**Background**

Contract growers spray small, wet or steep fields where a tractor can't go. Our consumer farm brand wants a multirotor crop-spraying drone that one operator can take out in a double-cab pickup. It will be made for us under contract, about 10,000 a year.

**Goals**

- Carry and spray 20 litres (20 kg) of liquid per flight.
- Weigh 27.5 kg ready to fly with an empty tank.
- Give total thrust of at least 1.4 times the full take-off weight, for gusts.
- Draw no more than 6.2 kW in a full-load hover, and hover for at least 7 minutes at that load.
- Come down level if one motor stops.
- Deliver at least 4 litres a minute over a strip 4 m wide, flying 2 m above the crop.
- Let one person refill and change the battery within 2 minutes.
- Pack without tools to within 1,400 x 1,250 x 850 mm.

**Constraints**

- It uses our existing battery: 51.8 V, 932 Wh, 6.4 kg. The body is 88 x 220 mm in plan, with a groove down each side under a 260 mm wide head, and the pack is about 275 mm high over its feet and handle. Its blade contacts face down under an overhang at the rear, so it mates from above.
- It must survive landings at twice its full weight, shared by its feet.
- It works from 0 to 45 °C in dust, rain and pesticide mist, and is hosed down daily.
- Factory cost should stay below US$3,000 without the battery. Where cost and a few hundred grams conflict, cost comes first.

# The design

## What 20 kg of liquid asks for

The estimated mass is 29.9 kg with battery plus about 1 kg of wire. With 20 kg of liquid that makes 50.9 kg, or 499 N. I check the loads at this weight, not at the 47.5 kg the brief hopes for.

- Hover: 499 / 6 = 83 N a rotor.
- Full thrust: 132 N a rotor, with damp blades.
- Arm root, longest arm: 132 N x 0.72 m = 95 N m.
- Landing: 2 x 499 / 4 = 250 N a foot.

## Rotors, tank and frame

| Choice | Taken | Alternative | Why it loses |
|---|---|---|---|
| Rotors | Six, 838 mm across | Four | One stopped motor leaves no balance |
| | | Eight | Two more motors, controllers and arms on an aircraft already over its mass |
| Refilling | Lift-out tank | Fixed tank, filled in place | The aircraft waits while 20 litres run in; a spare tank drops in full |
| Frame | Two castings joined by two extruded beams | One casting | It would need a die for the whole 520 mm length, mostly around the open tank bay |
| Arm tubes | Aluminium | Carbon | Saves 382 cm³ x (2.7 - 1.55) = 0.44 kg, but costs more; the brief puts cost first |

The tank's middle lies 3 mm from the rotors' centre, so emptying it shifts the pitch balance by only 196 N x 3 mm = 0.6 N m. Its wide head rests on the beams and its waist hangs between them. The battery stands behind it.

The hubs of neighbouring side rotors stand about 862 mm apart, which leaves about 24 mm between tip circles in plan. Turning senses alternate round the aircraft.

## Packing six arms

Left open, the end pods alone would span about 1,515 mm, so all six arms fold. The side arms fold nearly level: hung down from 584 mm, a 720 mm arm would reach below the skids. The rear pair swings forward first, dipping under the front pair, which swings back. The 435 mm end arms fold down onto rubber buffers. Acetal jaws hold the side arms.

Each fold turns on a 6 mm pin beside the tube. The pin doesn't carry the flight load. Two half shells lap over each other like a V-block, and a hand-turned sleeve with an M42 x 3 thread wedges them together on a cone. It runs back 29 mm, about ten turns, to free the joint.

Four M5 screws 45 mm apart hold each root. The pull is 95 / (2 x 0.045) = 1.06 kN a screw. The frame walls behind the roots are 5 mm thick, the floors 2.5 mm.

The 32 x 1.5 mm tube leaves its socket 582 mm from the motor: 77 N m / 1,047 mm³ = 73 MPa.

## Lift and torque

Ideal hover power is 6 x 83 N x 7.8 m/s = 3.9 kW. At an assumed 57% overall efficiency, with motor and controller at 88%, that is about 6.8 kW, or 131 A.

| | Needed per rotor | Available |
|---|---|---|
| Hover, about 2,460 rpm | 1,130 W x 0.88 / 258 rad/s = 3.9 N m | 4.5 N m rated |
| Full thrust, 3,100 rpm | 3.9 x 132 / 83 = 6.2 N m | 6.5 N m peak |

Direct drive should therefore work without a reducer, but full thrust is for bursts. Its 6.2 N m rests on the assumed efficiency and leaves only 5%, so it must be measured on a thrust stand before the motor is chosen for good. Two 6001 bearings carry the shaft, and the lower one takes the lift.

A blade of about 102 g pulls 0.102 x 0.186 x 325² = 2.0 kN. A holder below and a strap above put its 8 mm pivot in double shear: 1,000 N / 50 mm² = 20 MPa.

## From tank to crop

The tank's outlet has a 52 mm funnel that finds the manifold's probe from 19 mm off. Four bought pumps give 6 litres a minute at 4 bar. Eight 110° size 015 tips pass about 0.59 litres a minute each at 3 bar, 4.7 in all. They hang on lances under the four side arms, with the outermost tips about 1.8 m apart.

## Landing gear

Each skid is a 14 x 1.5 mm tube that stands on rubber pads about 123 mm beyond the legs. At 250 N a foot it sees 31 N m / 167 mm³ = 185 MPa, under the 240 MPa yield of 6061-T6. Braces between the legs also carry the pump deck and radar.

## Pieces and processes

At 10,000 aircraft, each piece that repeats on every arm runs to 60,000 a year, which pays for dies and moulds.

| Pieces | Material | Process and what it asks |
|---|---|---|
| Frame ends, arm roots, knuckles, motor mounts, clamp and lance caps, controller lids, motor bases and bells | Aluminium A380 | Die cast with draft; seats and threads, where there are any, cut afterwards |
| Side beams | Aluminium 6063-T6 | Extruded, with screw lands inside the profile |
| Arm tubes, legs, skids, braces, lances, crossbars | Aluminium 6061-T6 | Sawn; drilled where bolted, riveted or pegged |
| Blade holders; straps | Aluminium 7075-T6; 6061-T6 | Forged and milled; blanked |
| Pump plate | Aluminium 5052-H32 | Blanked, edges broken |
| Motor shafts | Stainless steel 420 | Turned, hardened, ground |
| Bearing spacers | Aluminium 6061-T6 | Turned |
| Blades, lock sleeves, tees, nozzle holders, leg sockets | PA6-GF30 | Injection moulded; sleeve threads and grooves turned |
| Battery guides, arm clamps | Acetal | Injection moulded, so that latch and jaws can flex |
| Covers; nose; lenses | PC-ABS; ASA; PC | Injection moulded |
| Tank; manifold | HDPE; PP | Blow moulded; injection moulded |
| Gaskets, seals, thermal pads | Foam, EPDM, silicone | Die cut |
| Skid pads | EPDM | Rubber moulded |
| Circuit boards | FR4 | Reflowed |

Motors' active parts, pumps, flow meter, radar, camera, aerials, nozzles, bearings and connectors are bought.

## Leads and hoses

The battery feeds the rear power board. A 16 mm² link inside the right beam feeds the front one. AWG12 pairs run inside the arms, with slack at each fold and a rubber bung at the tube's mouth. The 6 x 4 mm hoses hang in clips under the side arms. The boards sit under gasketed lids, except the lamp boards, which are lacquered and lie in the drained pods.

## Assembly and service

The frame is screwed together first, then the arm roots go on, then the landing gear with its finished pump deck. Boards follow. Each arm is built and wired on the bench, pinned to its root and plugged in. Lids, covers and blades close the job; tank and battery drop in last. A root's screws go in from outside, so a damaged root comes off without opening the frame's joints, once the arm's leads are unplugged under the lid.

## Check against the brief

- **20 litres:** to be tested. The tank takes about 22 litres to the filler's lip. With a head 40 mm lower it would take 0.31 x 0.165 x 0.04 m³ = 2.0 litres less, which leaves almost nothing for what stays behind in tank and hoses. By estimate that is 0.25 x 0.165 x 0.005 m³ = 0.2 litre on the floor, below the top of the strainer's slots, and 0.1 litre in 6.6 m of hose. A line moulded on the side opposite the filler marks 20.4 litres, about 33 mm below the lip, so that a full tank doesn't slop over while it is capped. If a drain test finds more left over, the line can rise by 12 mm, or 0.6 litre, and still leave 20 mm of air.
- **27.5 kg empty:** missed, at about 30.9 kg. Metal tubes and beams are part of the price. Another 3.4 kg must come out, of which carbon arm tubes would give 0.44 kg. Whether lighter castings can give the other 3.0 kg, with nothing taken from the folds, must be worked out before the buyer is asked to pay for both or accept 30.9 kg.
- **Thrust 1.4:** to be tested. The rotors can give 6 x 132 x cos 5° / 499 = 1.58, but a thrust of 1.4 already draws about 131 x 1.4^1.5 = 217 A through a battery socket and screw terminals rated at 200 A, so it is for gusts of seconds. Terminals for 150 A would carry the hover, but such a gust would overload them by 45%. The flight board adds up the currents that the motor controllers report, and cuts back any draw above 200 A after a time set by a heating test of terminals, socket and battery fuse at full thrust, about 131 x (132 / 83)^1.5 = 263 A. That time must be set before release.
- **6.2 kW hover:** missed, about 6.8 kW, because of the mass. At 47.5 kg it would be 6.8 x (47.5 / 50.9)^1.5 = 6.1 kW. That is too near 6.2 kW for an assumed efficiency, so a loaded hover must be measured even then. To accept 30.9 kg is to accept 6.8 kW as well, so the buyer must be asked about both.
- **7 minutes:** 932 Wh / 6.8 kW = 8.2 minutes from full to empty; to be tested.
- **One motor out:** to be tested. With the opposite rotor idle, four give 526 N against 499 N. If that holds at 15 °C, air at 45 °C leaves 526 x 288 / 318 = 476 N, too little unless the rotors turn at about 3,170 rpm. Whether the motors can do so on a part-drained battery must be worked out before release. Heading may drift, and the motors run near peak torque. The four draw about 263 x 4 / 6 = 175 A, so the current limit doesn't cut them back.
- **4 litres a minute:** met at 3 bar, 4.7. **4 m strip:** to be tested.
- **Two-minute turnaround:** to be tested.
- **Existing battery:** met for the sizes given. It slides down between two guides, whose plates stand 264 mm apart for the 260 mm head, and the socket's contacts float 1.5 mm each way. The brief doesn't size the grooves or place the contacts, so both must be checked on a real pack.
- **Packed size:** met. Length is about 1,230 of 1,400 mm and height about 795 of 850 mm over the filler cap. Width is 580 mm over the pods, but about 1,120 of 1,250 mm over the rear side blades, which lie aside while those arms fold. Sleeves, blades and jaws work by hand.
- **Landing:** to be tested, above all the nylon tees. By calculation the skids hold when all four feet share the load. A landing on one skid doubles the stress and bends it. That stays open: 18 x 1.5 mm skids would stand it, at 62 N m / 296 mm³ = 209 MPa, but they and wider tees aren't in the model yet.
- **Dust, rain, daily hosing, chemicals and 0 to 45 °C:** to be tested, above all the spray board's converter, estimated near 102 °C in 50 °C air. What its parts are rated for, and how warm the air gets under the closed lid, must first be worked out.
- **US$3,000:** not costed, so every piece and bought part must be priced at 10,000 a year before release. Aluminium tubes and one root, knuckle and mount for all six arms serve it.

The fold's half shells have the smallest structural margin in flight. I expect them to stay elastic at full thrust but to yield locally at twice that, so they are the first pieces to load to failure. No sum shows this yet: their stress with the sleeve's preload, and their fatigue life, must be worked out before their dies are cut.

Not yet in the model that follows:

- Carbon arm tubes and lighter castings, if the buyer pays for them. The answer is needed before the castings' dies are ordered, so this holds up release.
- Skids of 18 x 1.5 mm, with tees, pads and bolts to fit, for a landing on one skid.

design.py (build123d, millimetres) builds the pieces and their assembly, and ends with product, the parts list, where each made piece names the folder of its shop programs. Its other words: bodies: what moves as one, the first standing still; joins: how the copies of a body hold; joints: a tree, each at 0 in the pose drawn; stops: copies that meet at the end of a range; followers: pushed along until they touch; order: each copy with the way it comes from, and how far; show: about six seconds of the product at work; limbs: a latch, tab or flap that bends as part of its piece; carries: the load of its use; yearly: how many are made in a year; spec: the ratings, loads, sizes and flows of such a product; drives: what moves each axis; tools: tool points with their payload; balances: it walks, flies, swims or balances; harnesses: wires and cables with their ends, holds and runs, cut to length; tolerances: datums, sizes and fits that matter, by piece. Part 1 of 5:

FILE: design.py
"""Six-rotor folding crop sprayer with a 20 litre lift-out tank. The nose points along +x."""

import math
from collections import namedtuple

from build123d import *


ADD, CUT = Mode.ADD, Mode.SUBTRACT
UP, DOWN, AHEAD, BACK, LEFT, RIGHT = (0, 0, 1), (0, 0, -1), (1, 0, 0), (-1, 0, 0), (0, 1, 0), (0, -1, 0)
SIDES = (1, -1)
PITCH = {3: 0.5, 4: 0.7, 5: 0.8, 6: 1.0}
DRAFT = 1.5
Bore = namedtuple("Bore", "at along d depth thread", defaults=[0])  # thread: tapped length; 0 for a plain hole
Sheet = namedtuple("Sheet", "thick edge windows holes", defaults=[(), ()])  # edge and windows: corners and their radius; holes: x, y, d


def sin(degrees):
    return math.sin(math.radians(degrees))


def cos(degrees):
    return math.cos(math.radians(degrees))


def tan(degrees):
    return math.tan(math.radians(degrees))


# Arms: rotor centre, tube height, heading, root to motor, roll of the fold, fold range, turning sense, blade angle, cant of the pod
Arm = namedtuple("Arm", "name x y z heading length roll fold sense blades cant", defaults=[0])
LONG_ARM, SHORT_ARM = 720, 435
END_ROTOR_X, SIDE_ROTOR_X, SIDE_ROTOR_Y = 688, 434, 835
FOLD_DIP = 7  # the rear side arms dip under the front ones as they fold
REAR_CANT = 4
# The end arms fold down, the front side arms back and the rear ones forward, to 1230 x 580 over the pods
ARMS = [
    Arm("front", END_ROTOR_X, 0, 548, 0, SHORT_ARM, -90, 105, -1, 103),
    Arm("front left", SIDE_ROTOR_X, SIDE_ROTOR_Y, 584, 67, LONG_ARM, 0, 115, 1, 5),
    Arm("rear left", -SIDE_ROTOR_X, SIDE_ROTOR_Y, 488, 110, LONG_ARM, 180 + FOLD_DIP, 110, -1, 75, REAR_CANT),
    Arm("rear", -END_ROTOR_X, 0, 532, 180, SHORT_ARM, -90, 109, 1, 28),
    Arm("rear right", -SIDE_ROTOR_X, -SIDE_ROTOR_Y, 488, -110, LONG_ARM, -FOLD_DIP, 110, -1, 77, -REAR_CANT),
    Arm("front right", SIDE_ROTOR_X, -SIDE_ROTOR_Y, 584, -67, LONG_ARM, 180, 115, 1, 28),
]
ROTOR_LEAN, HUB_INSET = 5, 9
TUBE_D, TUBE_WALL, TUBE_START, TUBE_SHORT_OF_MOTOR = 32, 1.5, 72, 110
BUNG_LONG, BUNG_BORE, BUNG_SHORT_OF_MOTOR = 8, 9, 114  # in the mouth of the tube; grips the leads and keeps spray out
PEG_X, PEG_D, PEG_HOLE = -149, 4.8, 5.5  # clocks the pod on its tube

# Fold hinge: z runs along the arm from the frame's face, the arm folds toward +x
ROOT_FLANGE, ROOT_THICK, ROOT_BOLTS = 60, 5, 45
ROOT_THREAD, ROOT_TAPPED = 5, 10  # tapped through the frame's wall, so that a root comes off from outside
PIN_X, PIN_Z, PIN_D, EYE_R = 32, 16, 6, 7.5
LUG_HALF, EAR_IN, EAR_OUT = 9, 10.15, 17.5
BUSH_D, BUSH_LONG, BUSH_FLANGE = 8, 8, 12
LAP_R, LAP_BORE_R, LAP_SLOPE, EAR_FOOT = 24.2, 16.8, 1.6, 2
LAP_VEE, LAP_VEE_Y = 35, 20.2  # the knuckle's half lies in the root's as in a V-block, whose flanks carry the thrust
CONE = ((23.8, 36), (21.4, 64))  # the sleeve wedges both halves of the lap together here
LOCK_THREAD, LOCK_PITCH, LOCK_FROM, LOCK_TO, LOCK_RELIEF_D = 42, 3, 69, 89, 38
COLLAR_D, COLLAR_END, KNUCKLE_BORE, SOCKET_D = 37, 138, 29, 32.4  # the socket leaves 0.2 a side for glue
SLEEVE_END, SLEEVE_LIP, SLEEVE_LIP_D, SLEEVE_RELIEF, SLEEVE_R, SLEEVE_RIBS = 102, 98.6, 37.4, 88, 27, 12
SLEEVE_GROOVE, SLEEVE_GROOVE_D, SLEEVE_LAND_D, SLEEVE_RUN_OUT = 3, 40.2, 39, 5  # its O-ring rubs on the collar, squeezed by a fifth
SLEEVE_TRAVEL, RIVET_Z, RIVET_D = 29, 133.7, 3
TOE_R = 13

# Motor pod: z is the motor's axis, which crosses the tube's at the origin; x points outboard
POD_R, DECK_Z, DECK_TOP, RIM_Z, MOUNT_WALL = 64, 34, 36, 48, 1.8
TRAY_X, TRAY_END, TRAY_W = -197, -66, 64
WINDOW_X, WINDOW_W = (-92, -72), 30  # leads pass up to the controller
LEAD_SEAL_LAP, LEAD_SEAL_THICK = 3.5, 1.5  # a rubber sheet is glued over the window and grips each lead
PHASE_SEAL_X, PHASE_SEAL_THICK, PHASE_Z, PHASE_GRIP = -65.5, 3, 43, 3.5  # another shuts the way to the motor
TRAY_GASKET, TRAY_GAP, TRAY_GASKET_W = 1.5, 1, 3.2  # foam: free, squeezed, wide
SADDLE_XS, SADDLE_END = (-188, -149, -114), -65
CHEEK_Y, CHEEK_THICK = TUBE_D / 2 + 1.4, 3
DISH_RIB_X, DISH_RIB_Y, DISH_RIB_DEEP, NECK_DEEP = (-22, 46), 24, 9, 20  # the clamp's cheeks run on as ribs under the motor's foot
CLAMP_SCREWS = [(x, s * 23) for x in (-176, -122) for s in SIDES]
CLAMP_X, CLAMP_WALL, CLAMP_GAP, CLAMP_EAR = (-191, -64), 2.5, 0.5, 7
LID_SCREWS = [(x, s * 26.5) for x in (-191, -70) for s in SIDES]
ESC_LID_END, ESC_LID_THICK, ESC_FIN_TOP, ESC_FINS, ESC_FIN_PITCH = -58, 1.8, 8.8, 7, 7
ESC_CROWN_X, ESC_CROWN_W, ESC_CROWN = (-183, -77.5), 57, 4  # room for the capacitors
ESC_X, ESC_Z, ESC_SIZE, ESC_NOTCH, ESC_HOLES, BOARD_THICK = -130, 38, (124, 57), 7.5, ((-57, 0), (19, 24), (19, -24)), 1.6
FET_XS, FET_PITCH, FET_HIGH = (5, 13), 13, 1  # the bridge on its board
PAD_SIZE, PAD_FREE, PAD_THICK = (15, 34), 1.5, 1.2  # two pads face each other across the bridge, so that they don't bend the board
PAD_X, PAD_ZS, ESC_LID_Z = ESC_X + sum(FET_XS) / 2, (ESC_Z - PAD_THICK, ESC_Z + BOARD_THICK + FET_HIGH + PAD_THICK), RIM_Z + TRAY_GAP
COVER_SCREWS = [(0, s * 49) for s in SIDES]
COVER_WALL, NOSE_SLOPE = 1.8, 0.3
COVER_ROWS = [(34, -64, 128, 58), (25, -63, 118, 50), (16, -62, 90, 30), (7, -61, 70, 17), (-2, -60, 64, 13),
              (-11, -59, 61, 11), (-20, -57, 58, 10), (-30, -53, 52, 8)]  # z, inboard end, width, corner radius
COVER_NOTCH = [(11, -8), (20, 8), (23, DECK_Z + 12)]  # y and z: the way for the leads and the mount's ribs
LENS_Z, LENS_SIZE, LENS_HIGH, LENS_WALL = -8, (32, 28), 9, 1.5
LAMP_X, LAMP_SCREW_Z, LAMP_SIZE, LAMP_HOLES = 34, 20, (42, 26), ((-15, 7), (-15, -7))
AERIAL_X, AERIAL_D, AERIAL_LONG = 2, 7, 104
SMA_D, SMA_PITCH, SMA_LONG, SMA_HOLE = 6.35, 25.4 / 36, 11, 6.6  # SMA bulkhead jack, 1/4-36 UNS

# Motor, 100 x 15 stator
BASE_Z, BASE_PILOT, BASE_D, BASE_TOP, BASE_BOLTS, TOWER_D = 34.2, 34, 60, 42, 49, 37
BEARING_D, BEARING_W, BEARING_SPLIT, SHAFT_D, TOWER_BORE, TOWER_TOP = 28, 8, 17.1, 12, 25.5, 72
BEARING_SEATS = (BEARING_D - 0.01, BEARING_D + 0.01)  # C3 bearings: the lower is pressed in and takes the lift, the upper slides
WAVE_BORE, WAVE_HIGH = 22, 1.2  # the spring under the upper bearing as fitted; 2.4 free
SPACER_D, SPACER_BORE, SPACER_LONG = 16, 12.2, TOWER_TOP - BASE_Z - 2 * BEARING_W  # carries the shaft screw's pull past the balls
STATOR_D, STATOR_BORE, STATOR_Z, STATOR_HIGH = 100, 34, 54, 15
BELL_D, MAGNET_BORE, MAGNET_Z, BELL_Z, BELL_TOP, BELL_SPIGOT, BELL_WINDOWS = 108, 101, 51, 73, 80, 70.5, 6
SHAFT_Z, SHAFT_HEAD, SHAFT_HEAD_HIGH, SHAFT_PRESS, JOURNAL_PRESS, HEAD_PLAY = 34.5, 15, 2, 0.02, 0.005, 0.06  # journals k5
HOLDER_BOLTS = [(a * 15 * cos(35), b * 15 * sin(35)) for a in SIDES for b in SIDES]
FORGE_STOCK = 1.1
HOLDER_THICK, HOLDER_HIGH, HOLDER_W, HOLDER_HUB, HOLDER_BOSS, PIVOT_R = 6, 15.5, 22, 42, 17, 38
BLADE_FLANGE, BLADE_ROOT, BLADE_EYE, STRAP_THICK, STRAP_W = 1, 6.3, 26, 2.5, 22
PIVOT_D, PIVOT_LONG, PIVOT_THREAD = 8, 16, 6  # ISO 7379; the shoulder leaves 1.2 for two disc springs, 1.8 free and 0.8 solid
PIVOT_SUNK, PIVOT_BORE = 4, 8.02  # the shoulder fits the holder, so that its thread isn't bent
STRAP_BORE, PIVOT_POSITION = 8.1, 0.05  # the strap's play takes up the position zones of both pieces' holes
PIVOT_TOP = BELL_TOP + HOLDER_HIGH - PIVOT_SUNK + PIVOT_LONG
BLADE_BUSH_D, BLADE_BUSH_LONG, BLADE_BUSH_FLANGE = 10, 4, 15  # their flanges are the blade's thrust washers
BLADE_CAMBER = 0.055  # gives 132 N by 3100 rpm, when a damp blade has twisted 2.5 degrees off its pitch
BLADE_Z = BELL_TOP + HOLDER_HIGH + BLADE_FLANGE + BLADE_ROOT / 2
STRAP_Z = BLADE_Z + BLADE_ROOT / 2 + BLADE_FLANGE
BLADE_ROWS = [(50, 21, 0, 5.8, 0), (56, 24, 0, 5.8, 0), (62, 27, 0, 5.8, 0), (78, 42, 9, 6, 0), (100, 64, 19, 6, 0), (125, 78, 20.5, 5.9, 0),
              (160, 77, 18.5, 5.7, 1), (205, 70, 16.5, 5.4, 2), (255, 62, 14, 4.6, 4), (305, 53, 12.5, 3.8, 6), (350, 44, 11, 3, 9),
              (390, 34, 10, 2.4, 12), (419, 20, 9, 1.8, 14)]  # radius, chord, pitch angle, thickness, rise

# Lances
LANCE_X, LANCE_D, LANCE_TOP, LANCE_SOCKET, BAR_Z, BAR_D, BAR_IN, BAR_OUT = -92, 20, -14, 30, -262, 18, 170, 108
THIN_WALL, NOZZLE_D, VALVE_X = 1, 16, 38
Tee = namedtuple("Tee", "run_d run_long branch_d seat reach lean")
TEE_WALL, GLUE_GAP, SEAT_DRAFT = 2.5, 0.1, 0.6
LANCE_TEE = Tee(BAR_D, 40, LANCE_D, 13, 38, 0)
NOZZLE_TEE = Tee(NOZZLE_D, 28, BAR_D, 12, 32, 0)

# Centre frame
FRAME_WALL, FRAME_DRAFT, FRAME_CORNER, ROOT_PAD, ROOT_PAD_HALF, ARM_HOLE = 2.5, 1, 9, 0.5, 34, 28
ROOT_WALL, ROOT_CORNER = 5, 3  # the walls that take the arms' 95 N m
WEB_ASIDE, WEB_Y, WEB_FOOT, WEB_CORNER = 30, 153, 5, 2  # a web across the corner props each front side root on the back wall
DRAIN_D = 4
FRONT_BACK, FRONT_FLOOR, FRONT_TOP, KEEL_HALF = 98, 505, 618, 134
REAR_FRONT, REAR_FLOOR, REAR_TOP, WING_X, WING_Y = -184, 448, 566, -150, 116
END_HALF = 48
BEAM_Y, BEAM_Z, BEAM_W, BEAM_H, BEAM_WALL, BEAM_FRONT = 147.5, 495, 25, 80, 1.6, 184
BEAM_BULB, BEAM_RAIL = 9, (20, 32, 6.5)  # screw lands inside the profile
BEAM_TOP, BEAM_OUT, BEAM_IN = BEAM_Z + BEAM_H / 2, BEAM_Y + BEAM_W / 2, BEAM_Y - BEAM_W / 2
BEAM_REAR = WING_X + 1
BULB_Y, BULB_Z = BEAM_IN + BEAM_BULB / 2, (BEAM_H - BEAM_BULB) / 2
SHELF_SCREW_XS, DUCT_X, DUCT_D = (136, 170), 116, 20
FRONT_EARS = [(x, s * y) for x, y in ((94.5, 170), (94.5, 60), (243, 96)) for s in SIDES]
REAR_EARS = [(x, s * y) for x, y in ((-146, 169), (-260.5, 70)) for s in SIDES]
LID_WALL, LID_CROWN, BOSS_HIGH = 2, 5, 6
LID_ROOT, LIP_CORNER, LIP_DRAFT = 0.6, 4, 0.7  # radius at the foot of the lip and the posts; the lip's corners and draft
LID_POST_D, LID_HOLE, LID_SLOT, LID_SLOT_Y = 6.8, 3.6, 0.8, 150  # ISO 273 coarse; the far holes are slotted for the lid's shrinkage
LID_GASKET, LID_GAP, LID_GASKET_W, LID_LIP = 3, 2, 5.6, 10  # foam: free, squeezed, wide; a lip inside it stiffens the lid
KEY_HOLE, DUCT_BORES = 7, (4, 14.5)  # for the beam screws' key; the bus link and the power link
FLOOR_HOLES, FLOOR_HOLE_D = [(142, s * 106) for s in SIDES], 24
POWER_SIZE, POWER_HOLES = (52, 180), [(x, s * y) for x, y in ((21, 46), (-21, 46), (-2, 80)) for s in SIDES]
SMALL_SIZE, SMALL_HOLES = (70, 84), [(a * 30, b * 37) for a in SIDES for b in SIDES]
REAR_POWER_AT, FRONT_POWER_AT, FLIGHT_AT, SPRAY_AT = (-218, 0), (131, 0), (196, 44), (196, -44)
GEL_D, GEL_HIGH = 8, 12  # the flight board floats on four gel mounts, at 20 Hz
LINK_AT, LINK_SIZE, LINK_SCREW_XS = (190, 110), (50, 14, 36), (-18, 18)  # the radio unit
LINK_PORTS = {"camera": -19, "flight": -6, "left": 9, "right": 20}
GNSS_AT, GNSS_D, GNSS_HIGH = (182, 148), 46, 66
HOOD_ROWS = [(98, 264, 346, 504, 24), (135, 260, 349, 503, 26), (170, 238, 355, 502, 30), (198, 190, 364, 501, 26)]
NOSE_ROWS = [(198, 170, 408, 503, 22), (222, 156, 410, 502, 26), (244, 128, 418, 500, 28), (260, 96, 436, 496, 20)]  # x, width, bottom, top, radius
SHELL_WALL, NOTCH_LEAN = 2, 4  # the edges of the hood's notches open toward the tank
STOW_THICK, JAW_W, JAW_WALL, JAW_ROOT = 4, 36, 4, -34  # a folded arm pulls out of its jaws with 40 N
JAW_GAP, JAW_MOUTH, JAW_CROWN = 37, 27, 1.7
CAMERA_Z, CAMERA_EYES = 466, ((0, 18), (28, 16), (-28, 16))  # lens and two spotlights
NOSE_SCREWS, HOOD_SCREWS, CAMERA_SCREWS = [(s * 58, 462) for s in SIDES], [(s * 40, 396) for s in SIDES], [(s * 32, 466) for s in SIDES]
METER_X, METER_HALF, METER_Z, METER_SCREWS = (106, 196), 62, (385, 440), [(172, s * 25) for s in SIDES]
METER_IN_X, METER_IN_YS, METER_OUTS = 128, (-51, -17, 17, 51), ((118, 428), (118, 404))

# Battery and tank
BATTERY_X, BATTERY_SIZE, BATTERY_Z, BATTERY_HEAD, BATTERY_TOP, HEAD_HALF = -136, (88, 220), 342, 540, 586, 130
SOCKET_AT, SOCKET_SIZE, SOCKET_Z = (-208, 66), (38, 44), (542, 574)
SOCKET_NECK, SOCKET_LUG_YS, SOCKET_FACE, SOCKET_RIB = (30, 37), (38, 94), SOCKET_AT[0] + SOCKET_SIZE[0] / 2, 9
RIB_LEAD, GROOVE_LEAD = (16, 5), (30, 7)  # lead-ins of the guides and the battery: long, wide
GUIDE_X, GUIDE_W, GUIDE_THICK, GUIDE_RIB, LATCH_W, LATCH_TIP, LATCH_TOP, LATCH_HOOK = -114, 62, 2.8, 12, 58, 28, 630, 4.5
GUIDE_FOOT = -BEAM_H / 2 - 2
TANK_PARTING, TANK_X, TANK_WALL, TANK_CORNER = 20, (-82, 88), 2.2, 20
TANK_MID = sum(TANK_X) / 2  # the outlet lies here, so that the tank fits either way round
TANK_RIB_Y, TANK_PLAY = 110, 1  # ribs on the front frame and the battery guides keep the tank fore and aft
TANK_FLOOR, TANK_TOP, TANK_HALF, WAIST_HALF, TANK_BAND = 245, 772, 160, 129, 5
BEAD_ZS, BEAD_SIZE = range(295, 570, 54), (208, 34, 12, 7)  # keep the front and back from bulging: long, high, deep, slope of the flanks
GRIP_Z, GRIP_SIZE = 662, (112, 38, 22, 1.5)  # a finger pocket in the front and in the back
RUNNER_Y, RUNNER_Z = 92, 240  # it stands on two runners while it is filled
TICK_ZS, TICK_END = range(300, 450, 50), 68  # two litres apart
FULL_Z = 718  # the line for 20.4 litres: 20 to spray and what stays behind
FILLER_Y, FILLER_Z, FILLER_LEAN, NECK_D, NECK_HIGH, CAP_WALL, CAP_RIBS, GASKET = -88, 744, 22, 100, 26, 3, 12, 3
CAP_PITCH, STUB_D, STUB_FOOT, NECK_THREAD_Z, NECK_TURNS = 8, 93, 2.5, 9.5, 1.5  # container thread S100 x 8
OUTLET_Z, OUTLET_D, OUTLET_FLANGE, OUTLET_THICK = TANK_FLOOR - 1, 50, 62, 3
FUNNEL_D, FUNNEL_DEEP, PROBE_D, PROBE_BORE, PROBE_IN = 52, 15, 16, 10.5, 26  # the outlet finds the manifold's probe from 19 mm off

# Landing gear
GEAR_X, LEG_D, LEG_WALL, LEG_TOP, LEG_FOOT = -24, 22, 1.5, (88, 172, 528), (149, 260, 12)
SKID_D, SKID_LONG, SKID_PAD_D, SKID_PAD_LONG, BRACE_D, BRACE_Z = 14, 606, 24, 70, 14, 188
LEG_RUN = Vector(LEG_FOOT) - Vector(LEG_TOP)
LEG_SPLAY, LEG_RAKE = (math.degrees(math.asin(v / LEG_RUN.length)) for v in (LEG_RUN.Y, LEG_RUN.X))
BRACE_AT = Vector(LEG_TOP) + LEG_RUN * ((BRACE_Z - LEG_TOP[2]) / LEG_RUN.Z)
SKID_TEE = Tee(SKID_D, 50, LEG_D, 12, 48, LEG_RAKE)
BRACE_TEE = Tee(LEG_D, 36, BRACE_D, 15, 42, LEG_SPLAY)
SKIRT = 7
LEG_LONG, BRACE_LONG = LEG_RUN.length - SKID_TEE.seat, 2 * (BRACE_AT.Y - BRACE_TEE.seat)
SHOE_LONG, SHOE_WALL, SHOE_FLANGE, SHOE_BOLTS = 130, 3, 4, (33, 112)
SHOE_SCREWS, SHOE_W = [(x, s * 21) for x in (7, 59.4) for s in SIDES], 54

# Pumps and radar
PLATE_Z, PLATE_THICK, PLATE_W, PLATE_BOLT_Y = BRACE_Z + BRACE_D / 2, 2.5, 190, 45
PLATE_TOP = PLATE_Z + PLATE_THICK
PLATE_CORNER, PLATE_BREAK = 8, 0.3  # the plate's edges are broken for hands, hoses and leads
PUMP_YS, PUMP_FACE, PUMP_SIZE, PUMP_SCREW_XS, PUMP_OUT_Z, PORT_D = (-72, -24, 24, 72), TANK_MID - 22, 38, (-12, -66), 31, 10
PORT_SEAL, PORT_SEAL_CORD, PORT_SEAL_X, PORT_MOUTH = 8, 1.5, 6, 10.5
GALLERY_Z, GALLERY_D, GALLERY_HALF, MANIFOLD_TOP, MANIFOLD_FEET = 12, 13, 88, OUTLET_Z + PROBE_IN - PLATE_TOP, [(16, s * 48) for s in SIDES]
MANIFOLD_FOOT_D = 7
RADAR_D, RADAR_Z, RADAR_SHOULDER, RADAR_SCREWS = 108, 55, 178, [(-46, 0), (42, 28), (42, -28)]
LEVEL_X, LEVEL_TRAVEL, LEVEL_PAD_D, LEVEL_PAD = 56, 4, 18, 3  # its sprung head presses a soft pad on the tank's floor
LEVEL_TOP = TANK_FLOOR + (LEVEL_X - TANK_PARTING) * tan(1) - 0.85 * LEVEL_PAD
BUFFER_D, BUFFER_W, BUFFER_GRIP = 16, 36, 6  # the folded end arms land on these
HOSE_D, HOSE_DROP, COLLET_D, COLLET_DEEP = 6, 24, 10, 12

# Electrics: where the leads meet the boards
VOLTS, MOTOR_AMPS, PHASE_AMPS = 51.8, 20, 28
POLES = {"VBAT": "red", "GND": "black"}
PHASE_X, PHASE_YS, PHASE_HOLE, ESC_POWER_HOLE = 33, {"U": 7, "V": 0, "W": -7}, 2.2, 3
ESC_PORTS = {"VBAT": ((44, -11), 4.4), "GND": ((44, 11), 4.4), "bus": ((53, 11), 2.9), "lamp": ((53, -11), 2.9)}  # place, and the hole in the lead seal
TERMINAL_D, TERMINAL_HIGH, TERMINAL_HOLE, TERMINAL_PITCH, LUG_THICK = 13, 10, 7.5, 24, 2
ARM_PORTS = [(9, 0), (9, 30), (9, -30)]
POWER_PORTS = {"battery": (-17, 69), "link": (-2, -62), "bus": (-9, 43), "flight": (6, 43), "spray": (8, -44)}
TERMINALS = {use: {pole: tuple(at - s * w * TERMINAL_PITCH / 2 for at, w in zip(POWER_PORTS[use], row)) for s, pole in zip(SIDES, POLES)}
             for use, row in (("battery", LEFT), ("link", AHEAD))}


# ---------------------------------------------------------------- sketches and features

def facing(origin, z_dir, x_dir=None):
    return Location(Plane(origin=origin, x_dir=x_dir, z_dir=z_dir))


def spot(place, *point):
    return (place * Pos(*point)).position


def way(place, direction):
    return spot(place, *direction) - place.position


def inset(points, by, more=()):
    """A counter-clockwise polygon with every side moved inward; more."""
    corners, moved = [Vector(*p) for p in points], []
    for k, (before, here, after) in enumerate(zip(corners[-1:] + corners, corners, corners[1:] + corners[:1])):
        a, b = (Vector(-d.Y, d.X).normalized() for d in (here - before, after - here))
        point = here + (a + b) * (by / (1 + a.dot(b)))
        if more:
            point += ((a - b * a.dot(b)) * more[k - 1] + (b - a * a.dot(b)) * more[k]) / (1 - a.dot(b) ** 2)
        moved.append((point.X, point.Y))
    return moved


def outline(points, radius=0, plane=Plane.XY):
    turning = sum(a[0] * b[1] - a[1] * b[0] for a, b in zip(points, [*points[1:], points[0]]))
    with BuildSketch(plane) as sketch:
        Polygon(*(points if turning > 0 else points[::-1]), align=None)
        if isinstance(radius, list):
            for point, r in zip(points, radius):
                if r:
                    fillet(sketch.vertices().sort_by_distance((*point, 0))[0], r)
        elif radius:
            fillet(sketch.vertices(), radius)
    return sketch.sketch


def corners_of(x0, x1, width, y=0):
    return [(x0, y - width / 2), (x1, y - width / 2), (x1, y + width / 2), (x0, y + width / 2)]


def oblong(x0, x1, width, radius=0, plane=Plane.XY, y=0):
    return outline(corners_of(x0, x1, width, y), radius, plane)


def both_sides(half):
    return [*half, *((x, -y) for x, y in reversed(half))]


def notched(x0, x1, width, wide_from, wide_to, end_width):
    """The corners of an oblong with a notch at each of its own."""
    return both_sides([(x1, end_width / 2), (wide_to, end_width / 2), (wide_to, width / 2), (wide_from, width / 2), (wide_from, end_width / 2), (x0, end_width / 2)])


def level(z):
    return Plane.XY.offset(z)


def pad(x0, x1, width, z0, z1, radius=0, draft=0, y=0, mode=ADD):
    """An oblong of the given size at z0 that narrows by its draft toward z1."""
    less = abs(z1 - z0) * tan(draft)
    foot = oblong(x0, x1, width, radius, level(z0), y)
    if draft:
        loft([foot, oblong(x0 + less, x1 - less, width - 2 * less, radius and max(radius - less, 0.2), level(z1), y)], ruled=True, mode=mode)
    else:
        extrude(foot, z1 - z0, dir=UP, mode=mode)


def web(z0, thick, draft, *ends, mode=ADD):
    """An upright rib, of the given thickness at z0, between two points of its free edge."""
    run = Vector(*ends[1][:2]) - Vector(*ends[0][:2])
    sections = []
    for x, y, z in ends:
        edge = thick / 2 - abs(z - z0) * tan(draft)
        sections.append(outline([(-thick / 2, z0), (thick / 2, z0), (edge, z), (-edge, z)], plane=Plane((x, y, 0), Vector(UP).cross(run), run)))
    loft(sections, ruled=True, mode=mode)


def turned(profile, at=(0, 0, 0), along=UP, mode=ADD):
    """A body of revolution from (radius, height) points."""
    across = Plane(origin=at, z_dir=along)
    section = Plane(origin=at, x_dir=across.x_dir, z_dir=-across.y_dir)
    return revolve(outline(profile, plane=section), Axis(at, along), mode=mode)


def rod(at, along, d, long, draft=0, mode=ADD):
    return turned([(0, 0), (d / 2, 0), (d / 2 - long * tan(draft), long), (0, long)], at, along, mode)


def rods(places, z, along, d, long, draft=0, mode=ADD):
    """A pattern of like bosses or cored holes."""
    add([rod((x, y, z), along, d, long, draft, Mode.PRIVATE) for x, y in places], mode=mode)


def ring(bore, d, z0, z1, mode=ADD):
    turned([(bore / 2, z0), (d / 2, z0), (d / 2, z1), (bore / 2, z1)], mode=mode)


def drill(bores):
    """Drilled holes, each with the drill's point, and tapped where it has a thread."""
    holes = []
    for b in bores:
        r = (b.d - PITCH[b.d]) / 2 if b.thread else b.d / 2
        threaded = [(b.d / 2, b.thread), (r, b.thread)] if b.thread else []
        holes.append(turned([(0, -0.3), (b.d / 2, -0.3), *threaded, (r, b.depth), (0, b.depth + r / tan(59))], b.at, b.along, Mode.PRIVATE))
    if holes:
        add(holes, mode=CUT)


def roots(builder, z):
    """The edges where ribs and posts stand on a level face."""
    faces = builder.faces().filter_by(Plane.XY).filter_by_position(Axis.Z, z - 0.01, z + 0.01)
    return [edge for face in faces for wire in face.inner_wires() for edge in wire.edges()]


def boss_feet(builder):
    """The edges where drafted bosses stand on a curved wall."""
    return builder.faces().filter_by(GeomType.CONE).edges().filter_by(GeomType.BSPLINE)


def across(points, half, mode=ADD):
    """A side view (x, z), run out to both sides."""
    extrude(outline(points, plane=Plane.XZ), half, both=True, mode=mode)


def tube(d, wall, long, bores=()):
    with BuildPart() as p:
        ring(d - 2 * wall, d, 0, long)
        drill(bores)
    return p.part


def flat_piece(sheet):
    with BuildPart() as p:
        with BuildSketch():
            add(outline(*sheet.edge))
            for window in sheet.windows:
                add(outline(*window), mode=CUT)
            for x, y, d in sheet.holes:
                with Locations((x, y)):
                    Circle(d / 2, mode=CUT)
        extrude(amount=sheet.thick)
    return p.part


def board(size, holes, more=()):
    return flat_piece(Sheet(BOARD_THICK, (corners_of(-size[0] / 2, size[0] / 2, size[1]), 3), [], [*((x, y, 3.2) for x, y in holes), *more]))


# ---------------------------------------------------------------- where the links lie

ARM_AT = [Pos(a.x, a.y, a.z) * Rot(0, 0, a.heading) * Pos(HUB_INSET - a.length, 0, 0) for a in ARMS]
HINGE_AT = [at * facing((0, 0, 0), AHEAD, (0, cos(a.roll), sin(a.roll))) for a, at in zip(ARMS, ARM_AT)]
POD_AT = [at * Pos(a.length, 0, 0) * Rot(a.cant, 0, 0) * Rot(0, -ROTOR_LEAN, 0) for a, at in zip(ARMS, ARM_AT)]
ROTOR_AT = [at * Rot(0, 0, a.blades) for a, at in zip(ARMS, POD_AT)]
PIVOT_AT = [[at * Rot(0, 0, turn) * Pos(PIVOT_R, 0, 0) for turn in (0, 180)] for at in ROTOR_AT]
FRONT_ARMS, REAR_ARMS, END_ARMS, SIDE_ARMS, AERIAL_ARMS = (0, 1, 5), (3, 2, 4), (0, 3), (1, 2, 4, 5), (1, 5)
BAR_AT = [POD_AT[k] * Pos(LANCE_X, 0, BAR_Z) for k in SIDE_ARMS]
NOZZLE_AT = [at * place for at in BAR_AT for place in (Pos(-BAR_IN, 0, 0), Pos(BAR_OUT, 0, 0) * Rot(0, 0, 180))]
TUBE_WAY = (-cos(ROTOR_LEAN), 0, sin(ROTOR_LEAN))  # inboard along the tube, seen from the pod
LENS_PLANE = Plane(origin=(POD_R - NOSE_SLOPE * (DECK_Z - LENS_Z), 0, LENS_Z), x_dir=(NOSE_SLOPE, 0, 1), z_dir=(1, 0, -NOSE_SLOPE)).offset(-COVER_WALL)
LAMP_AT = facing((LAMP_X, 0, LAMP_SCREW_Z), (cos(DRAFT), 0, -sin(DRAFT)), (-sin(DRAFT), 0, -cos(DRAFT))) * Pos(-LAMP_HOLES[0][0], 0, 0)
BASE_SCREWS = [(BASE_BOLTS / 2 * cos(a), BASE_BOLTS / 2 * sin(a)) for a in range(45, 360, 90)]
ROOT_SCREWS = [(a * ROOT_BOLTS / 2, b * ROOT_BOLTS / 2) for a in SIDES for b in SIDES]
FILLER_AT = Pos(TANK_PARTING, FILLER_Y, FILLER_Z) * Rot(FILLER_LEAN, 0, 0)
CORNERS = [(a, b) for a in SIDES for b in SIDES]


def on_gear(point, a, b):
    x, y, z = point
    return Vector(GEAR_X + a * x, b * y, z)


LEG_WAY = [(on_gear(LEG_FOOT, a, b) - on_gear(LEG_TOP, a, b)).normalized() for a, b in CORNERS]
SHOE_AT = [facing(on_gear((LEG_TOP[0], BEAM_OUT, LEG_TOP[2]), a, b), (0, b, 0), (w.X, 0, w.Z)) for (a, b), w in zip(CORNERS, LEG_WAY)]
LEG_IN_SHOE = facing((0, 0, LEG_TOP[1] - BEAM_OUT), (cos(LEG_SPLAY), 0, sin(LEG_SPLAY)), LEFT)
LEG_AT = [at * LEG_IN_SHOE * Rot(0, 0, 0 if a == b else 180) for at, (a, b) in zip(SHOE_AT, CORNERS)]  # x points to the middle of the gear


def tee_at(centre, run, branch):
    """Places a tee with its run and branch along two tubes."""
    run, branch = Vector(run), Vector(branch)
    run = run if run.dot(branch) >= 0 else -run
    return facing(centre, branch, run - branch * run.dot(branch))


SKID_TEE_AT = [tee_at(on_gear(LEG_FOOT, a, b), AHEAD, -w) for (a, b), w in zip(CORNERS, LEG_WAY)]
BRACE_TEE_AT = [tee_at(on_gear(BRACE_AT, a, b), w, (0, -b, 0)) for (a, b), w in zip(CORNERS, LEG_WAY)]
GUIDE_AT = [facing((GUIDE_X, s * BEAM_IN, BEAM_Z), (0, -s, 0), UP) for s in SIDES]
PUMP_AT = [Pos(PUMP_FACE, y, PLATE_TOP) for y in PUMP_YS]
MANIFOLD_AT, OUTLET_AT = Pos(TANK_MID, 0, PLATE_TOP), Pos(TANK_MID, 0, OUTLET_Z)
FRONT_BOARD_Z, REAR_BOARD_Z = FRONT_FLOOR + FRAME_WALL + BOSS_HIGH, REAR_FLOOR + FRAME_WALL + BOSS_HIGH
FLIGHT_Z, FLIGHT_BOSSES = FRONT_BOARD_Z + GEL_HIGH, [(FLIGHT_AT[0] + u, FLIGHT_AT[1] + v) for u, v in SMALL_HOLES]
FRONT_BOSSES = [(x + u, y + v) for (x, y), holes in ((FRONT_POWER_AT, POWER_HOLES), (SPRAY_AT, SMALL_HOLES)) for u, v in holes]
REAR_BOSSES = [(REAR_POWER_AT[0] + u, v) for u, v in POWER_HOLES]
PLATE_BOLTS = [(GEAR_X + a * BRACE_AT.X, b * PLATE_BOLT_Y) for a, b in CORNERS]


def on_folded_arm(k, plane, beside=0):
    """Where the axis of a folded arm, or a line beside it on the hinge's side, passes a plane."""
    at = HINGE_AT[k] * Pos(PIN_X, 0, PIN_Z) * Rot(0, ARMS[k].fold, 0) * Pos(beside - PIN_X, 0, -PIN_Z)
    return Axis(at.position, way(at, UP)).intersect(plane)


STOWED_FRONT, STOWED_REAR = (on_folded_arm(k, Plane.YZ.offset(x + STOW_THICK / 2)) for k, x in ((1, BEAM_REAR), (2, BEAM_FRONT)))
FRONT_STOW_SCREWS, REAR_STOW_SCREWS = [(BEAM_Y + s * 7, BEAM_TOP + 11) for s in SIDES], [(BULB_Y, BEAM_Z + s * BULB_Z) for s in SIDES]
BUFFER_AT = [facing(on_folded_arm(k, level(PLATE_Z + PLATE_THICK / 2), (TUBE_D + BUFFER_D) / 2 + CLAMP_WALL), UP, (s, 0, 0)) for k, s in zip(END_ARMS, SIDES)]


def lean_in(top, z):
    """How far a frame's wall has drawn in at height z."""
    return (top - z) * tan(FRAME_DRAFT)


# ---------------------------------------------------------------- arms and folds

ROOT_BORES = [Bore((PIN_X, EAR_OUT, PIN_Z), RIGHT, PIN_D + 0.1, 2 * EAR_OUT + 1)]
KNUCKLE_BORES = [Bore((s * COLLAR_D / 2, 0, RIVET_Z), (-s, 0, 0), RIVET_D + 0.1, 4) for s in SIDES]
BUSH_BORE = Bore((PIN_X, LUG_HALF, PIN_Z), RIGHT, BUSH_D, 2 * LUG_HALF + 2)
LAP_END = CONE[1][1]


def beyond_lap(side):
    """Takes away what lies on the knuckle's (1) or the root's (-1) side of the lap. The V's flanks meet; the lands beside them stay apart."""
    sections, far = [], LAP_R + 1
    for z, shift, wide in ((PIN_Z - 0.5, 0, LAP_R - 1.2), (LAP_END + 0.5, LAP_SLOPE, CONE[1][0] - 0.7)):
        (x0, y0), (x1, y1) = (((y - side * 0.15 - LAP_VEE_Y) / tan(LAP_VEE) - shift, y - side * 0.15) for y in (wide, LAP_BORE_R + 1.5))
        sections.append(outline(both_sides([(side * far, far), (x0, far), (x0, y0), (x1, y1)]), plane=level(z)))
    return loft(sections, ruled=True, mode=CUT)


def make_arm_root(machined=True):
    """Flange, hinge ears and the fixed half of the lap joint."""
    with BuildPart() as p:
        pad(-ROOT_FLANGE / 2, ROOT_FLANGE / 2, ROOT_FLANGE, 0, ROOT_THICK, 7, 2)
        pad(LAP_R - 4, PIN_X + EYE_R + 2, 2 * (EAR_OUT + EAR_FOOT + 1), 0, ROOT_THICK, 2, 2)
        turned([(0, 0), (LAP_R + 0.4, 0), *CONE, (0, LAP_END)])
        rod((0, 0, 0), UP, 2 * LAP_BORE_R, LAP_END, -0.8, CUT)
        beyond_lap(1)
        pad(0, LAP_R + 2, 2 * EAR_IN + 1, PIN_Z, PIN_Z - 6, draft=3, mode=CUT)  # room for the knuckle's lug
        with BuildPart():
            with BuildSketch(Plane.XZ):
                with Locations((PIN_X, PIN_Z)):
                    Circle(EYE_R)
                Polygon((PIN_X - EYE_R - 0.5, 1), (PIN_X + EYE_R + 0.5, 1), (PIN_X + EYE_R, PIN_Z), (PIN_X - EYE_R, PIN_Z), align=None)
            extrude(amount=EAR_OUT + 1, both=True)
            high = PIN_Z + EYE_R + 1
            for half, sign, mode in ((EAR_OUT, 1, Mode.INTERSECT), (EAR_IN, -1, CUT)):
                a, b = (half + sign * (PIN_Z - 5 - z) * tan(1) for z in (0, high))
                extrude(outline([(-a, 0), (a, 0), (b, high), (-b, high)], plane=Plane.YZ), 2 * PIN_X, mode=mode)
        for s in SIDES:  # a haunch at the foot of each ear
            haunch = [(s * (EAR_OUT - 1), ROOT_THICK), (s * (EAR_OUT + EAR_FOOT), ROOT_THICK), (s * (EAR_OUT - 1), ROOT_THICK + 3 * EAR_FOOT)]
            extrude(outline(haunch, plane=Plane.YZ.offset(PIN_X + EYE_R)), 2 * EYE_R - 2, dir=BACK)
        rods(ROOT_SCREWS, 0, UP, 5.4, ROOT_THICK, -2, CUT)
        if machined:
            drill(ROOT_BORES)
    return p.part


def lug_outline(y, less):
    """The knuckle's eye, with the toe that stops the fold on the root's flange."""
    toe = ARMS[1].fold - math.degrees(math.asin((PIN_Z - ROOT_THICK - 2) / (TOE_R - 2)))
    with BuildSketch(Plane.XZ.offset(y)) as sketch:
        with BuildLine():
            rounds = [(Vector(PIN_X, PIN_Z), EYE_R), (Vector(PIN_X + (TOE_R - 2) * cos(toe), PIN_Z + (TOE_R - 2) * sin(toe)), 2),
                      (Vector(LAP_BORE_R + 2.5, CONE[0][1] - 4), 2), (Vector(LAP_BORE_R + 2.5, PIN_Z + 5), 2)]
            normals = []
            for (a, ra), (b, rb) in zip(rounds, rounds[1:] + rounds[:1]):
                normals.append((b - a).normalized().rotate(Axis.Z, -math.degrees(math.acos((ra - rb) / (b - a).length))))
            for k, (centre, r) in enumerate(rounds):
                after, r_after = rounds[(k + 1) % len(rounds)]
                ThreePointArc(*(centre + n * (r - less) for n in (normals[k - 1], (normals[k - 1] + normals[k]).normalized(), normals[k])))
                Line(centre + normals[k] * (r - less), after + normals[k] * (r_after - less))
        make_face()
    return sketch.sketch


def make_arm_knuckle(machined=True):
    """The folding half of the lap joint, with the sleeve's thread and the tube's socket."""
    thread_r, collar_r = LOCK_THREAD / 2, COLLAR_D / 2
    if machined:
        outside = [(LOCK_RELIEF_D / 2, LAP_END), (LOCK_RELIEF_D / 2, LOCK_FROM), (thread_r, LOCK_FROM), (thread_r, LOCK_TO),
                   (collar_r, LOCK_TO), (collar_r, COLLAR_END - 0.5), (collar_r - 0.5, COLLAR_END)]
        socket = [(SOCKET_D / 2 + 0.5, COLLAR_END), (SOCKET_D / 2, COLLAR_END - 0.5), (SOCKET_D / 2, TUBE_START), (KNUCKLE_BORE / 2, TUBE_START)]
    else:
        outside = [(CONE[1][0], LOCK_TO + 0.3), (collar_r + 0.4, LOCK_TO + 0.8), (collar_r + 0.4, COLLAR_END + 0.5)]
        socket = [(SOCKET_D / 2 - 0.3, COLLAR_END + 0.5), (KNUCKLE_BORE / 2, TUBE_START)]
    with BuildPart() as p:
        turned([(LAP_BORE_R + 1, PIN_Z), (LAP_R, PIN_Z), *CONE, *outside, *socket, (KNUCKLE_BORE / 2 + 0.3, LAP_END - 1), (LAP_BORE_R, LAP_END - 12)], along=UP)
        beyond_lap(-1)
        loft([lug_outline(y, abs(y) * tan(DRAFT)) for y in (-LUG_HALF, 0, LUG_HALF)], ruled=True)
        pocket = [(LAP_R - 1.2, PIN_Z + 1.5), (PIN_X + 2.5, PIN_Z + 10), (LAP_R - 1.2, PIN_Z + 14.5)]
        for s in SIDES:
            loft([outline(inset(pocket, less), 2 - less, Plane.XZ.offset(s * y)) for y, less in ((LUG_HALF, 0), (1.5, 0.4))], ruled=True, mode=CUT)
        if machined:
            drill([BUSH_BORE, *KNUCKLE_BORES])
        else:
            for s in SIDES:
                rod((PIN_X, 0, PIN_Z), (0, s, 0), BUSH_D - 1.4, LUG_HALF, -2, CUT)
    return p.part


def make_lock_sleeve(machined=True):
    mouth, thread_r, lip_r = CONE[0][1], LOCK_THREAD / 2, SLEEVE_LIP_D / 2
    core_r = thread_r - 0.6 * LOCK_PITCH
    if machined:
        groove_r, land_r, land = SLEEVE_GROOVE_D / 2, SLEEVE_LAND_D / 2, (SLEEVE_LIP - SLEEVE_GROOVE, SLEEVE_RELIEF + SLEEVE_RUN_OUT)
        thread = [(groove_r, SLEEVE_LIP), (groove_r, land[0]), (land_r, land[0]), (land_r, land[1]), (thread_r + 0.3, land[1]),
                  (thread_r + 0.3, SLEEVE_RELIEF), (thread_r, SLEEVE_RELIEF), (thread_r, LOCK_FROM)]
    else:
        thread = [(core_r - 0.4, SLEEVE_LIP), (core_r, LOCK_FROM)]
    with BuildPart() as p:
        turned([(0, mouth), (SLEEVE_R, mouth), (SLEEVE_R - 0.2, mouth + 6), (SLEEVE_R - 2.8, LOCK_FROM), (SLEEVE_R - 3.6, SLEEVE_END - 2), (SLEEVE_R - 5, SLEEVE_END), (0, SLEEVE_END)])
        for k in range(SLEEVE_RIBS):
            rib = Plane.XY.rotated((0, 0, (k + 0.5) * 360 / SLEEVE_RIBS))
            loft([oblong(SLEEVE_R - 5, SLEEVE_R - 0.3, 3.6, 0.8, rib.offset(mouth + 5)), oblong(SLEEVE_R - 5, SLEEVE_R - 1.3, 2.4, 0.8, rib.offset(SLEEVE_END - 5))], ruled=True)
        turned([(0, mouth), (0, SLEEVE_END), (lip_r + 0.1, SLEEVE_END), (lip_r, SLEEVE_LIP), *thread, (CONE[1][0] - 0.1, LOCK_FROM), *CONE[::-1]], mode=CUT)
    return p.part


def tube_long(arm):
    return arm.length - TUBE_START - TUBE_SHORT_OF_MOTOR


def tube_bores(arm):
    """Two rivet holes, and a peg hole for each side of the aircraft."""
    peg_z = arm.length - TUBE_START + PEG_X / cos(ROTOR_LEAN) + (TUBE_D - TUBE_WALL) / 2 * tan(ROTOR_LEAN)
    ways = [Vector(-sin(arm.roll - arm.cant), s * cos(arm.roll - arm.cant)) for s in (SIDES if arm.y else (1,))]
    return ([Bore((s * TUBE_D / 2, 0, RIVET_Z - TUBE_START), (-s, 0, 0), RIVET_D + 0.1, 4) for s in SIDES]
            + [Bore(tuple(w * (TUBE_D / 2) + Vector(0, 0, peg_z)), tuple(-w), PEG_HOLE, 4) for w in ways])


def make_short_arm_tube():
    return tube(TUBE_D, TUBE_WALL, tube_long(ARMS[0]), tube_bores(ARMS[0]))


def make_front_arm_tube():
    return tube(TUBE_D, TUBE_WALL, tube_long(ARMS[1]), tube_bores(ARMS[1]))


def make_rear_arm_tube():
    return tube(TUBE_D, TUBE_WALL, tube_long(ARMS[2]), tube_bores(ARMS[2]))


# ---------------------------------------------------------------- motor pods

def tube_z(x):
    return -x * tan(ROTOR_LEAN)


ESC_SCREWS = [(ESC_X + x, y) for x, y in ESC_HOLES]
MOUNT_BORES = ([Bore((x, y, tube_z(x) + 2 * CLAMP_GAP), UP, 4, 13, 10) for x, y in CLAMP_SCREWS]
               + [Bore((x, y, RIM_Z), DOWN, 3, 10, 8) for x, y in LID_SCREWS]
               + [Bore((x, y, ESC_Z), DOWN, 3, 8.5, 7.2) for x, y in ESC_SCREWS]
               + [Bore((x, y, DECK_Z), UP, 3, 10, 8.5) for x, y in COVER_SCREWS]
               + [Bore(tuple(spot(LAMP_AT, x, y, 0)), tuple(way(LAMP_AT, DOWN)), 3, 8, 6.5) for x, y in LAMP_HOLES])


def beside_split(side):
    """Takes away all that lies above (1) or below (-1) the clamp's split."""
    x0, x1 = TRAY_X - 5, SADDLE_END + 10
    across([(x0, tube_z(x0) - side * CLAMP_GAP), (x1, tube_z(x1) - side * CLAMP_GAP), (x1, side * 50), (x0, side * 50)], TRAY_W, CUT)


def make_motor_mount(machined=True):
    """Motor dish, controller tray and the upper half of the tube clamp."""
    with BuildPart() as p:
        for s in SIDES:
            pad(CLAMP_X[0], SADDLE_END, CHEEK_THICK, DECK_Z, 0, draft=1.2, y=s * CHEEK_Y)
        for x in SADDLE_XS:
            pad(x - 2, x + 2, TUBE_D + 3, DECK_Z, 0, draft=1.2)
        rods(ESC_SCREWS, DECK_Z, DOWN, 7, 7, 3)
        beside_split(-1)
        rod((0, 0, 0), TUBE_WAY, TUBE_D, -TRAY_X, mode=CUT)
        for x, y in CLAMP_SCREWS:
            rod((x, y, DECK_Z), DOWN, 9.4, DECK_Z - tube_z(x) - 2 * CLAMP_GAP, 1)
            pad(x - 4.5, x + 4.5, 5.6, DECK_Z, tube_z(x) + 1.3, draft=1.2, y=y * 0.87)
        rod((0, 0, DECK_Z), UP, 2 * POD_R, RIM_Z - DECK_Z, 3)
        pad(TRAY_X, -POD_R / 2, TRAY_W, DECK_Z, RIM_Z, 6, DRAFT)
        rod((0, 0, RIM_Z), DOWN, 2 * (POD_R - MOUNT_WALL - 0.5), RIM_Z - DECK_TOP, 2, CUT)
        pad(TRAY_X + MOUNT_WALL, TRAY_END, TRAY_W - 2 * MOUNT_WALL, RIM_Z, DECK_TOP, 4, 2, mode=CUT)
        pad(TRAY_END - 2, -POD_R + 8, WINDOW_W, RIM_Z, ESC_Z, draft=3, mode=CUT)  # way for the phase leads
        pad(*WINDOW_X, WINDOW_W, DECK_TOP, DECK_Z, 4, 3, mode=CUT)
        for x, y in LID_SCREWS:
            pad(x - 5, x + 5, 9, DECK_TOP, RIM_Z, 0.8, DRAFT, y=y)
        rods([(x + 9, y) for x, y in LID_SCREWS[2:]], RIM_Z, DOWN, 6, RIM_Z - DECK_TOP, 3, CUT)
        rods(ESC_SCREWS, DECK_TOP, UP, 7, ESC_Z - DECK_TOP, 3)
        pad(PAD_X - PAD_SIZE[0] / 2 - 1, PAD_X + PAD_SIZE[0] / 2 + 1, PAD_SIZE[1] + 2, DECK_TOP, PAD_ZS[0], 2, 5)
        rods(COVER_SCREWS, DECK_TOP, UP, 7, 4.5, 3)
        for s in SIDES:  # ribs that carry the thrust from the motor's foot to the clamp
            web(DECK_Z, CHEEK_THICK, 1.2, (SADDLE_END - 1, s * CHEEK_Y, DECK_Z - NECK_DEEP), (DISH_RIB_X[0] + 1, s * DISH_RIB_Y, DECK_Z - DISH_RIB_DEEP))
            pad(*DISH_RIB_X, CHEEK_THICK, DECK_Z, DECK_Z - DISH_RIB_DEEP, draft=2, y=s * DISH_RIB_Y)
        tab = LAMP_X + (DECK_Z - LAMP_SCREW_Z) * tan(DRAFT)
        pad(tab - 5.4, tab, LAMP_SIZE[1] - 2, DECK_Z, LAMP_SCREW_Z - 6, draft=DRAFT)
        rod((0, 0, DECK_Z), UP, BASE_PILOT + 0.1, DECK_TOP - DECK_Z, -2, CUT)
        rods(BASE_SCREWS, DECK_Z, UP, 4.4, DECK_TOP - DECK_Z, -3, CUT)
        for a in (55, 125, 235, 305):  # drains and air inlets
            rod((46 * cos(a), 46 * sin(a), DECK_Z), UP, 18, DECK_TOP - DECK_Z, -3, CUT)
        if machined:
            drill(MOUNT_BORES)
    return p.part

def clamp_cap(lance):
    """The lower half of the tube clamp, with or without a socket for a lance."""
    with BuildPart() as p:
        rod((0, 0, 0), TUBE_WAY, TUBE_D + 2 * CLAMP_WALL, -TRAY_X + 5)
        pad(*CLAMP_X, TRAY_W, DECK_Z - 14, -TUBE_D, draft=DRAFT, mode=Mode.INTERSECT)
        for x in sorted({x for x, _ in CLAMP_SCREWS}):
            pad(x - 7, x + 7, 2 * CLAMP_SCREWS[0][1] + 12, tube_z(x) + CLAMP_GAP, tube_z(x) - CLAMP_EAR, 3, DRAFT)
        beside_split(1)
        if lance:
            rod((LANCE_X, 0, 0), DOWN, LANCE_D + 2 * TEE_WALL + 1.4, LANCE_SOCKET - LANCE_TOP, 1)
            rod((LANCE_X, 0, LANCE_TOP), DOWN, LANCE_D + GLUE_GAP, LANCE_SOCKET, -SEAT_DRAFT, CUT)
            rod((LANCE_X, 0, LANCE_TOP), UP, LANCE_D - 2.5, -LANCE_TOP, -1, CUT)
        rod((0, 0, 0), TUBE_WAY, TUBE_D, -TRAY_X + 5, mode=CUT)
        rod((PEG_X, 0, tube_z(PEG_X) - TUBE_D / 2 - 1), UP, PEG_D, 4, 3)
        for x, y in CLAMP_SCREWS:
            rod((x, y, tube_z(x)), DOWN, 4.5, CLAMP_EAR, -DRAFT, CUT)
    return p.part


def make_clamp_cap():
    return clamp_cap(False)


def make_lance_cap():
    return clamp_cap(True)


def make_controller_lid():
    """The heat sink: two ribs reach down to the pad on the bridge."""
    (x0, x1), wall = ESC_CROWN_X, ESC_LID_THICK
    with BuildPart() as p:
        pad(TRAY_X + 0.3, ESC_LID_END, TRAY_W - 0.6, 0, wall, 6, 2)
        pad(x0 - wall, x1 + wall, ESC_CROWN_W + 2 * wall, wall, wall + ESC_CROWN, 5, 3)
        for k in range(ESC_FINS):
            pad(TRAY_X + 3, ESC_LID_END - 3, 2, wall, ESC_FIN_TOP, draft=2.5, y=(k - (ESC_FINS - 1) / 2) * ESC_FIN_PITCH)
        for s in SIDES:
            pad(x0 + 3, x1 - 3, 2, wall, ESC_FIN_TOP, draft=2.5, y=s * (ESC_FINS + 1) / 2 * ESC_FIN_PITCH)
        pad(x0, x1, ESC_CROWN_W, 0, ESC_CROWN, 3.2, 3, mode=CUT)
        for x in FET_XS:
            pad(ESC_X + x - 2.6, ESC_X + x + 2.6, PAD_SIZE[1], ESC_CROWN, PAD_ZS[1] - ESC_LID_Z, 1, DRAFT)
        rods(LID_SCREWS, 0, DOWN, 6, TRAY_GAP, 5)
        rods(LID_SCREWS, -TRAY_GAP, UP, 3.3, wall + TRAY_GAP, -3, CUT)
    return p.part


TRAY_RIM = notched(TRAY_X, TRAY_END + 3.5, TRAY_W, LID_SCREWS[0][0] + 3.3, LID_SCREWS[-1][0] - 3.3, 2 * (LID_SCREWS[0][1] - 3.3))
CONTROLLER_GASKET = Sheet(TRAY_GASKET, (TRAY_RIM, 2), [(inset(TRAY_RIM, TRAY_GASKET_W), 1)])
LEAD_SEAL = Sheet(LEAD_SEAL_THICK, (corners_of(WINDOW_X[0] - LEAD_SEAL_LAP, WINDOW_X[1] + LEAD_SEAL_LAP, WINDOW_W + 2 * LEAD_SEAL_LAP), 4), [],
                  [(ESC_X + x, y, grip) for (x, y), grip in ESC_PORTS.values()])
PHASE_SEAL = Sheet(PHASE_SEAL_THICK, (both_sides([(z, WINDOW_W / 2 + 0.3 - (RIM_Z - z) * tan(3)) for z in (RIM_Z, ESC_Z)]), 0), [],
                   [(PHASE_Z, y, PHASE_GRIP) for y in PHASE_YS.values()])
THERMAL_PAD = Sheet(PAD_FREE, (corners_of(-PAD_SIZE[0] / 2, PAD_SIZE[0] / 2, PAD_SIZE[1]), 2))


def make_controller_gasket():
    return flat_piece(CONTROLLER_GASKET)


def make_lead_seal():
    return flat_piece(LEAD_SEAL)


def make_phase_seal():
    return flat_piece(PHASE_SEAL)


def pod_sections(wall):
    """Level sections of the pod's tub, or of a surface that lies one wall inside it."""
    sections = []
    for k, (z, back, width, radius) in enumerate(COVER_ROWS):
        above, below = COVER_ROWS[max(k - 1, 0)], COVER_ROWS[min(k + 1, len(COVER_ROWS) - 1)]
        side = wall * math.hypot(1, (above[2] - below[2]) / 2 / (above[0] - below[0]))
        nose = POD_R - NOSE_SLOPE * (DECK_Z - z) - wall * math.hypot(1, NOSE_SLOPE)
        sections.append(oblong(back + wall, nose, width - 2 * side, radius - wall, level(z)))
    return sections


def lens_window(more):
    return oblong(-LENS_SIZE[0] / 2 - more - NOSE_SLOPE * COVER_WALL, LENS_SIZE[0] / 2 + more, LENS_SIZE[1] + 2 * more, 6 + more, LENS_PLANE)


def cover_notch():
    return extrude(outline([*COVER_NOTCH, *((-y, z) for y, z in reversed(COVER_NOTCH))], 8, Plane.YZ.offset(-POD_R - 2)), 16, mode=CUT)


def make_pod_cover():
    floor = COVER_ROWS[-1][0]
    with BuildPart() as p:
        loft(pod_sections(0))
        with BuildPart(mode=CUT) as room:
            loft(pod_sections(COVER_WALL))
            split(bisect_by=level(floor + COVER_WALL))
            fillet(room.faces().sort_by(Axis.Z)[0].edges(), COVER_WALL / 2)
            rods(COVER_SCREWS, DECK_Z, DOWN, 10.4, 24, -DRAFT, CUT)
            fillet(boss_feet(room), COVER_WALL / 2)
        with BuildPart(mode=CUT) as wells:
            rods(COVER_SCREWS, DECK_Z - 2, DOWN, 7, 24, -DRAFT)
            fillet(wells.edges().group_by(Axis.Z)[-1], 0.5)
        rods(COVER_SCREWS, DECK_Z, DOWN, 3.4, 2, -2, CUT)
        cover_notch()
        loft([Pos(x, 0, 0) * lens_window(more) for x, more in ((-0.5, 0.1), (3.5, 0.25))], ruled=True, mode=CUT)
        rod((AERIAL_X, 0, floor), UP, SMA_HOLE, COVER_WALL, 2, CUT)  # for an aerial's stud
        rod((COVER_ROWS[-1][1] + 7, 0, floor), UP, DRAIN_D, COVER_WALL, 2, CUT)
    return p.part


def make_lamp_lens():
    half, width = LENS_SIZE[0] / 2, LENS_SIZE[1]
    with BuildPart() as p:
        pad(-half, half, width, 0, LENS_HIGH, 6, 5)
        fillet(p.edges().group_by(Axis.Z)[-1], 4)
        pad(-half - 2, half + 2, width + 4, -LENS_WALL, 0, 8, 2)
        with BuildPart(mode=CUT) as room:
            pad(-half + LENS_WALL, half - LENS_WALL, width - 2 * LENS_WALL, -LENS_WALL, LENS_HIGH - LENS_WALL, 6 - LENS_WALL, 5)
            fillet(room.edges().group_by(Axis.Z)[-1], 4 - LENS_WALL)
    return p.part


def make_thermal_pad():
    return flat_piece(THERMAL_PAD)


ESC_OUTLINE = notched(-ESC_SIZE[0] / 2, ESC_SIZE[0] / 2, ESC_SIZE[1], ESC_NOTCH - ESC_SIZE[0] / 2, ESC_SIZE[0] / 2 - ESC_NOTCH, ESC_SIZE[1] - 2 * ESC_NOTCH)


def make_controller_board():
    wire_holes = [(PHASE_X, y, PHASE_HOLE) for y in PHASE_YS.values()] + [(*ESC_PORTS[pole][0], ESC_POWER_HOLE) for pole in POLES]
    return flat_piece(Sheet(BOARD_THICK, (ESC_OUTLINE, 1), [], [(x, y, 3.2) for x, y in ESC_HOLES] + wire_holes))


def make_lamp_board():
    return board(LAMP_SIZE, LAMP_HOLES)


# ---------------------------------------------------------------- motors and rotors

BASE_BORES = [Bore((x, y, DECK_TOP), UP, 4, 9.5, 8) for x, y in BASE_SCREWS]
BELL_BORES = [Bore((x, y, BELL_TOP), DOWN, 4, 9.5, 8) for x, y in HOLDER_BOLTS]
SHAFT_BORE = Bore((0, 0, SHAFT_Z), UP, 5, 14, 11)
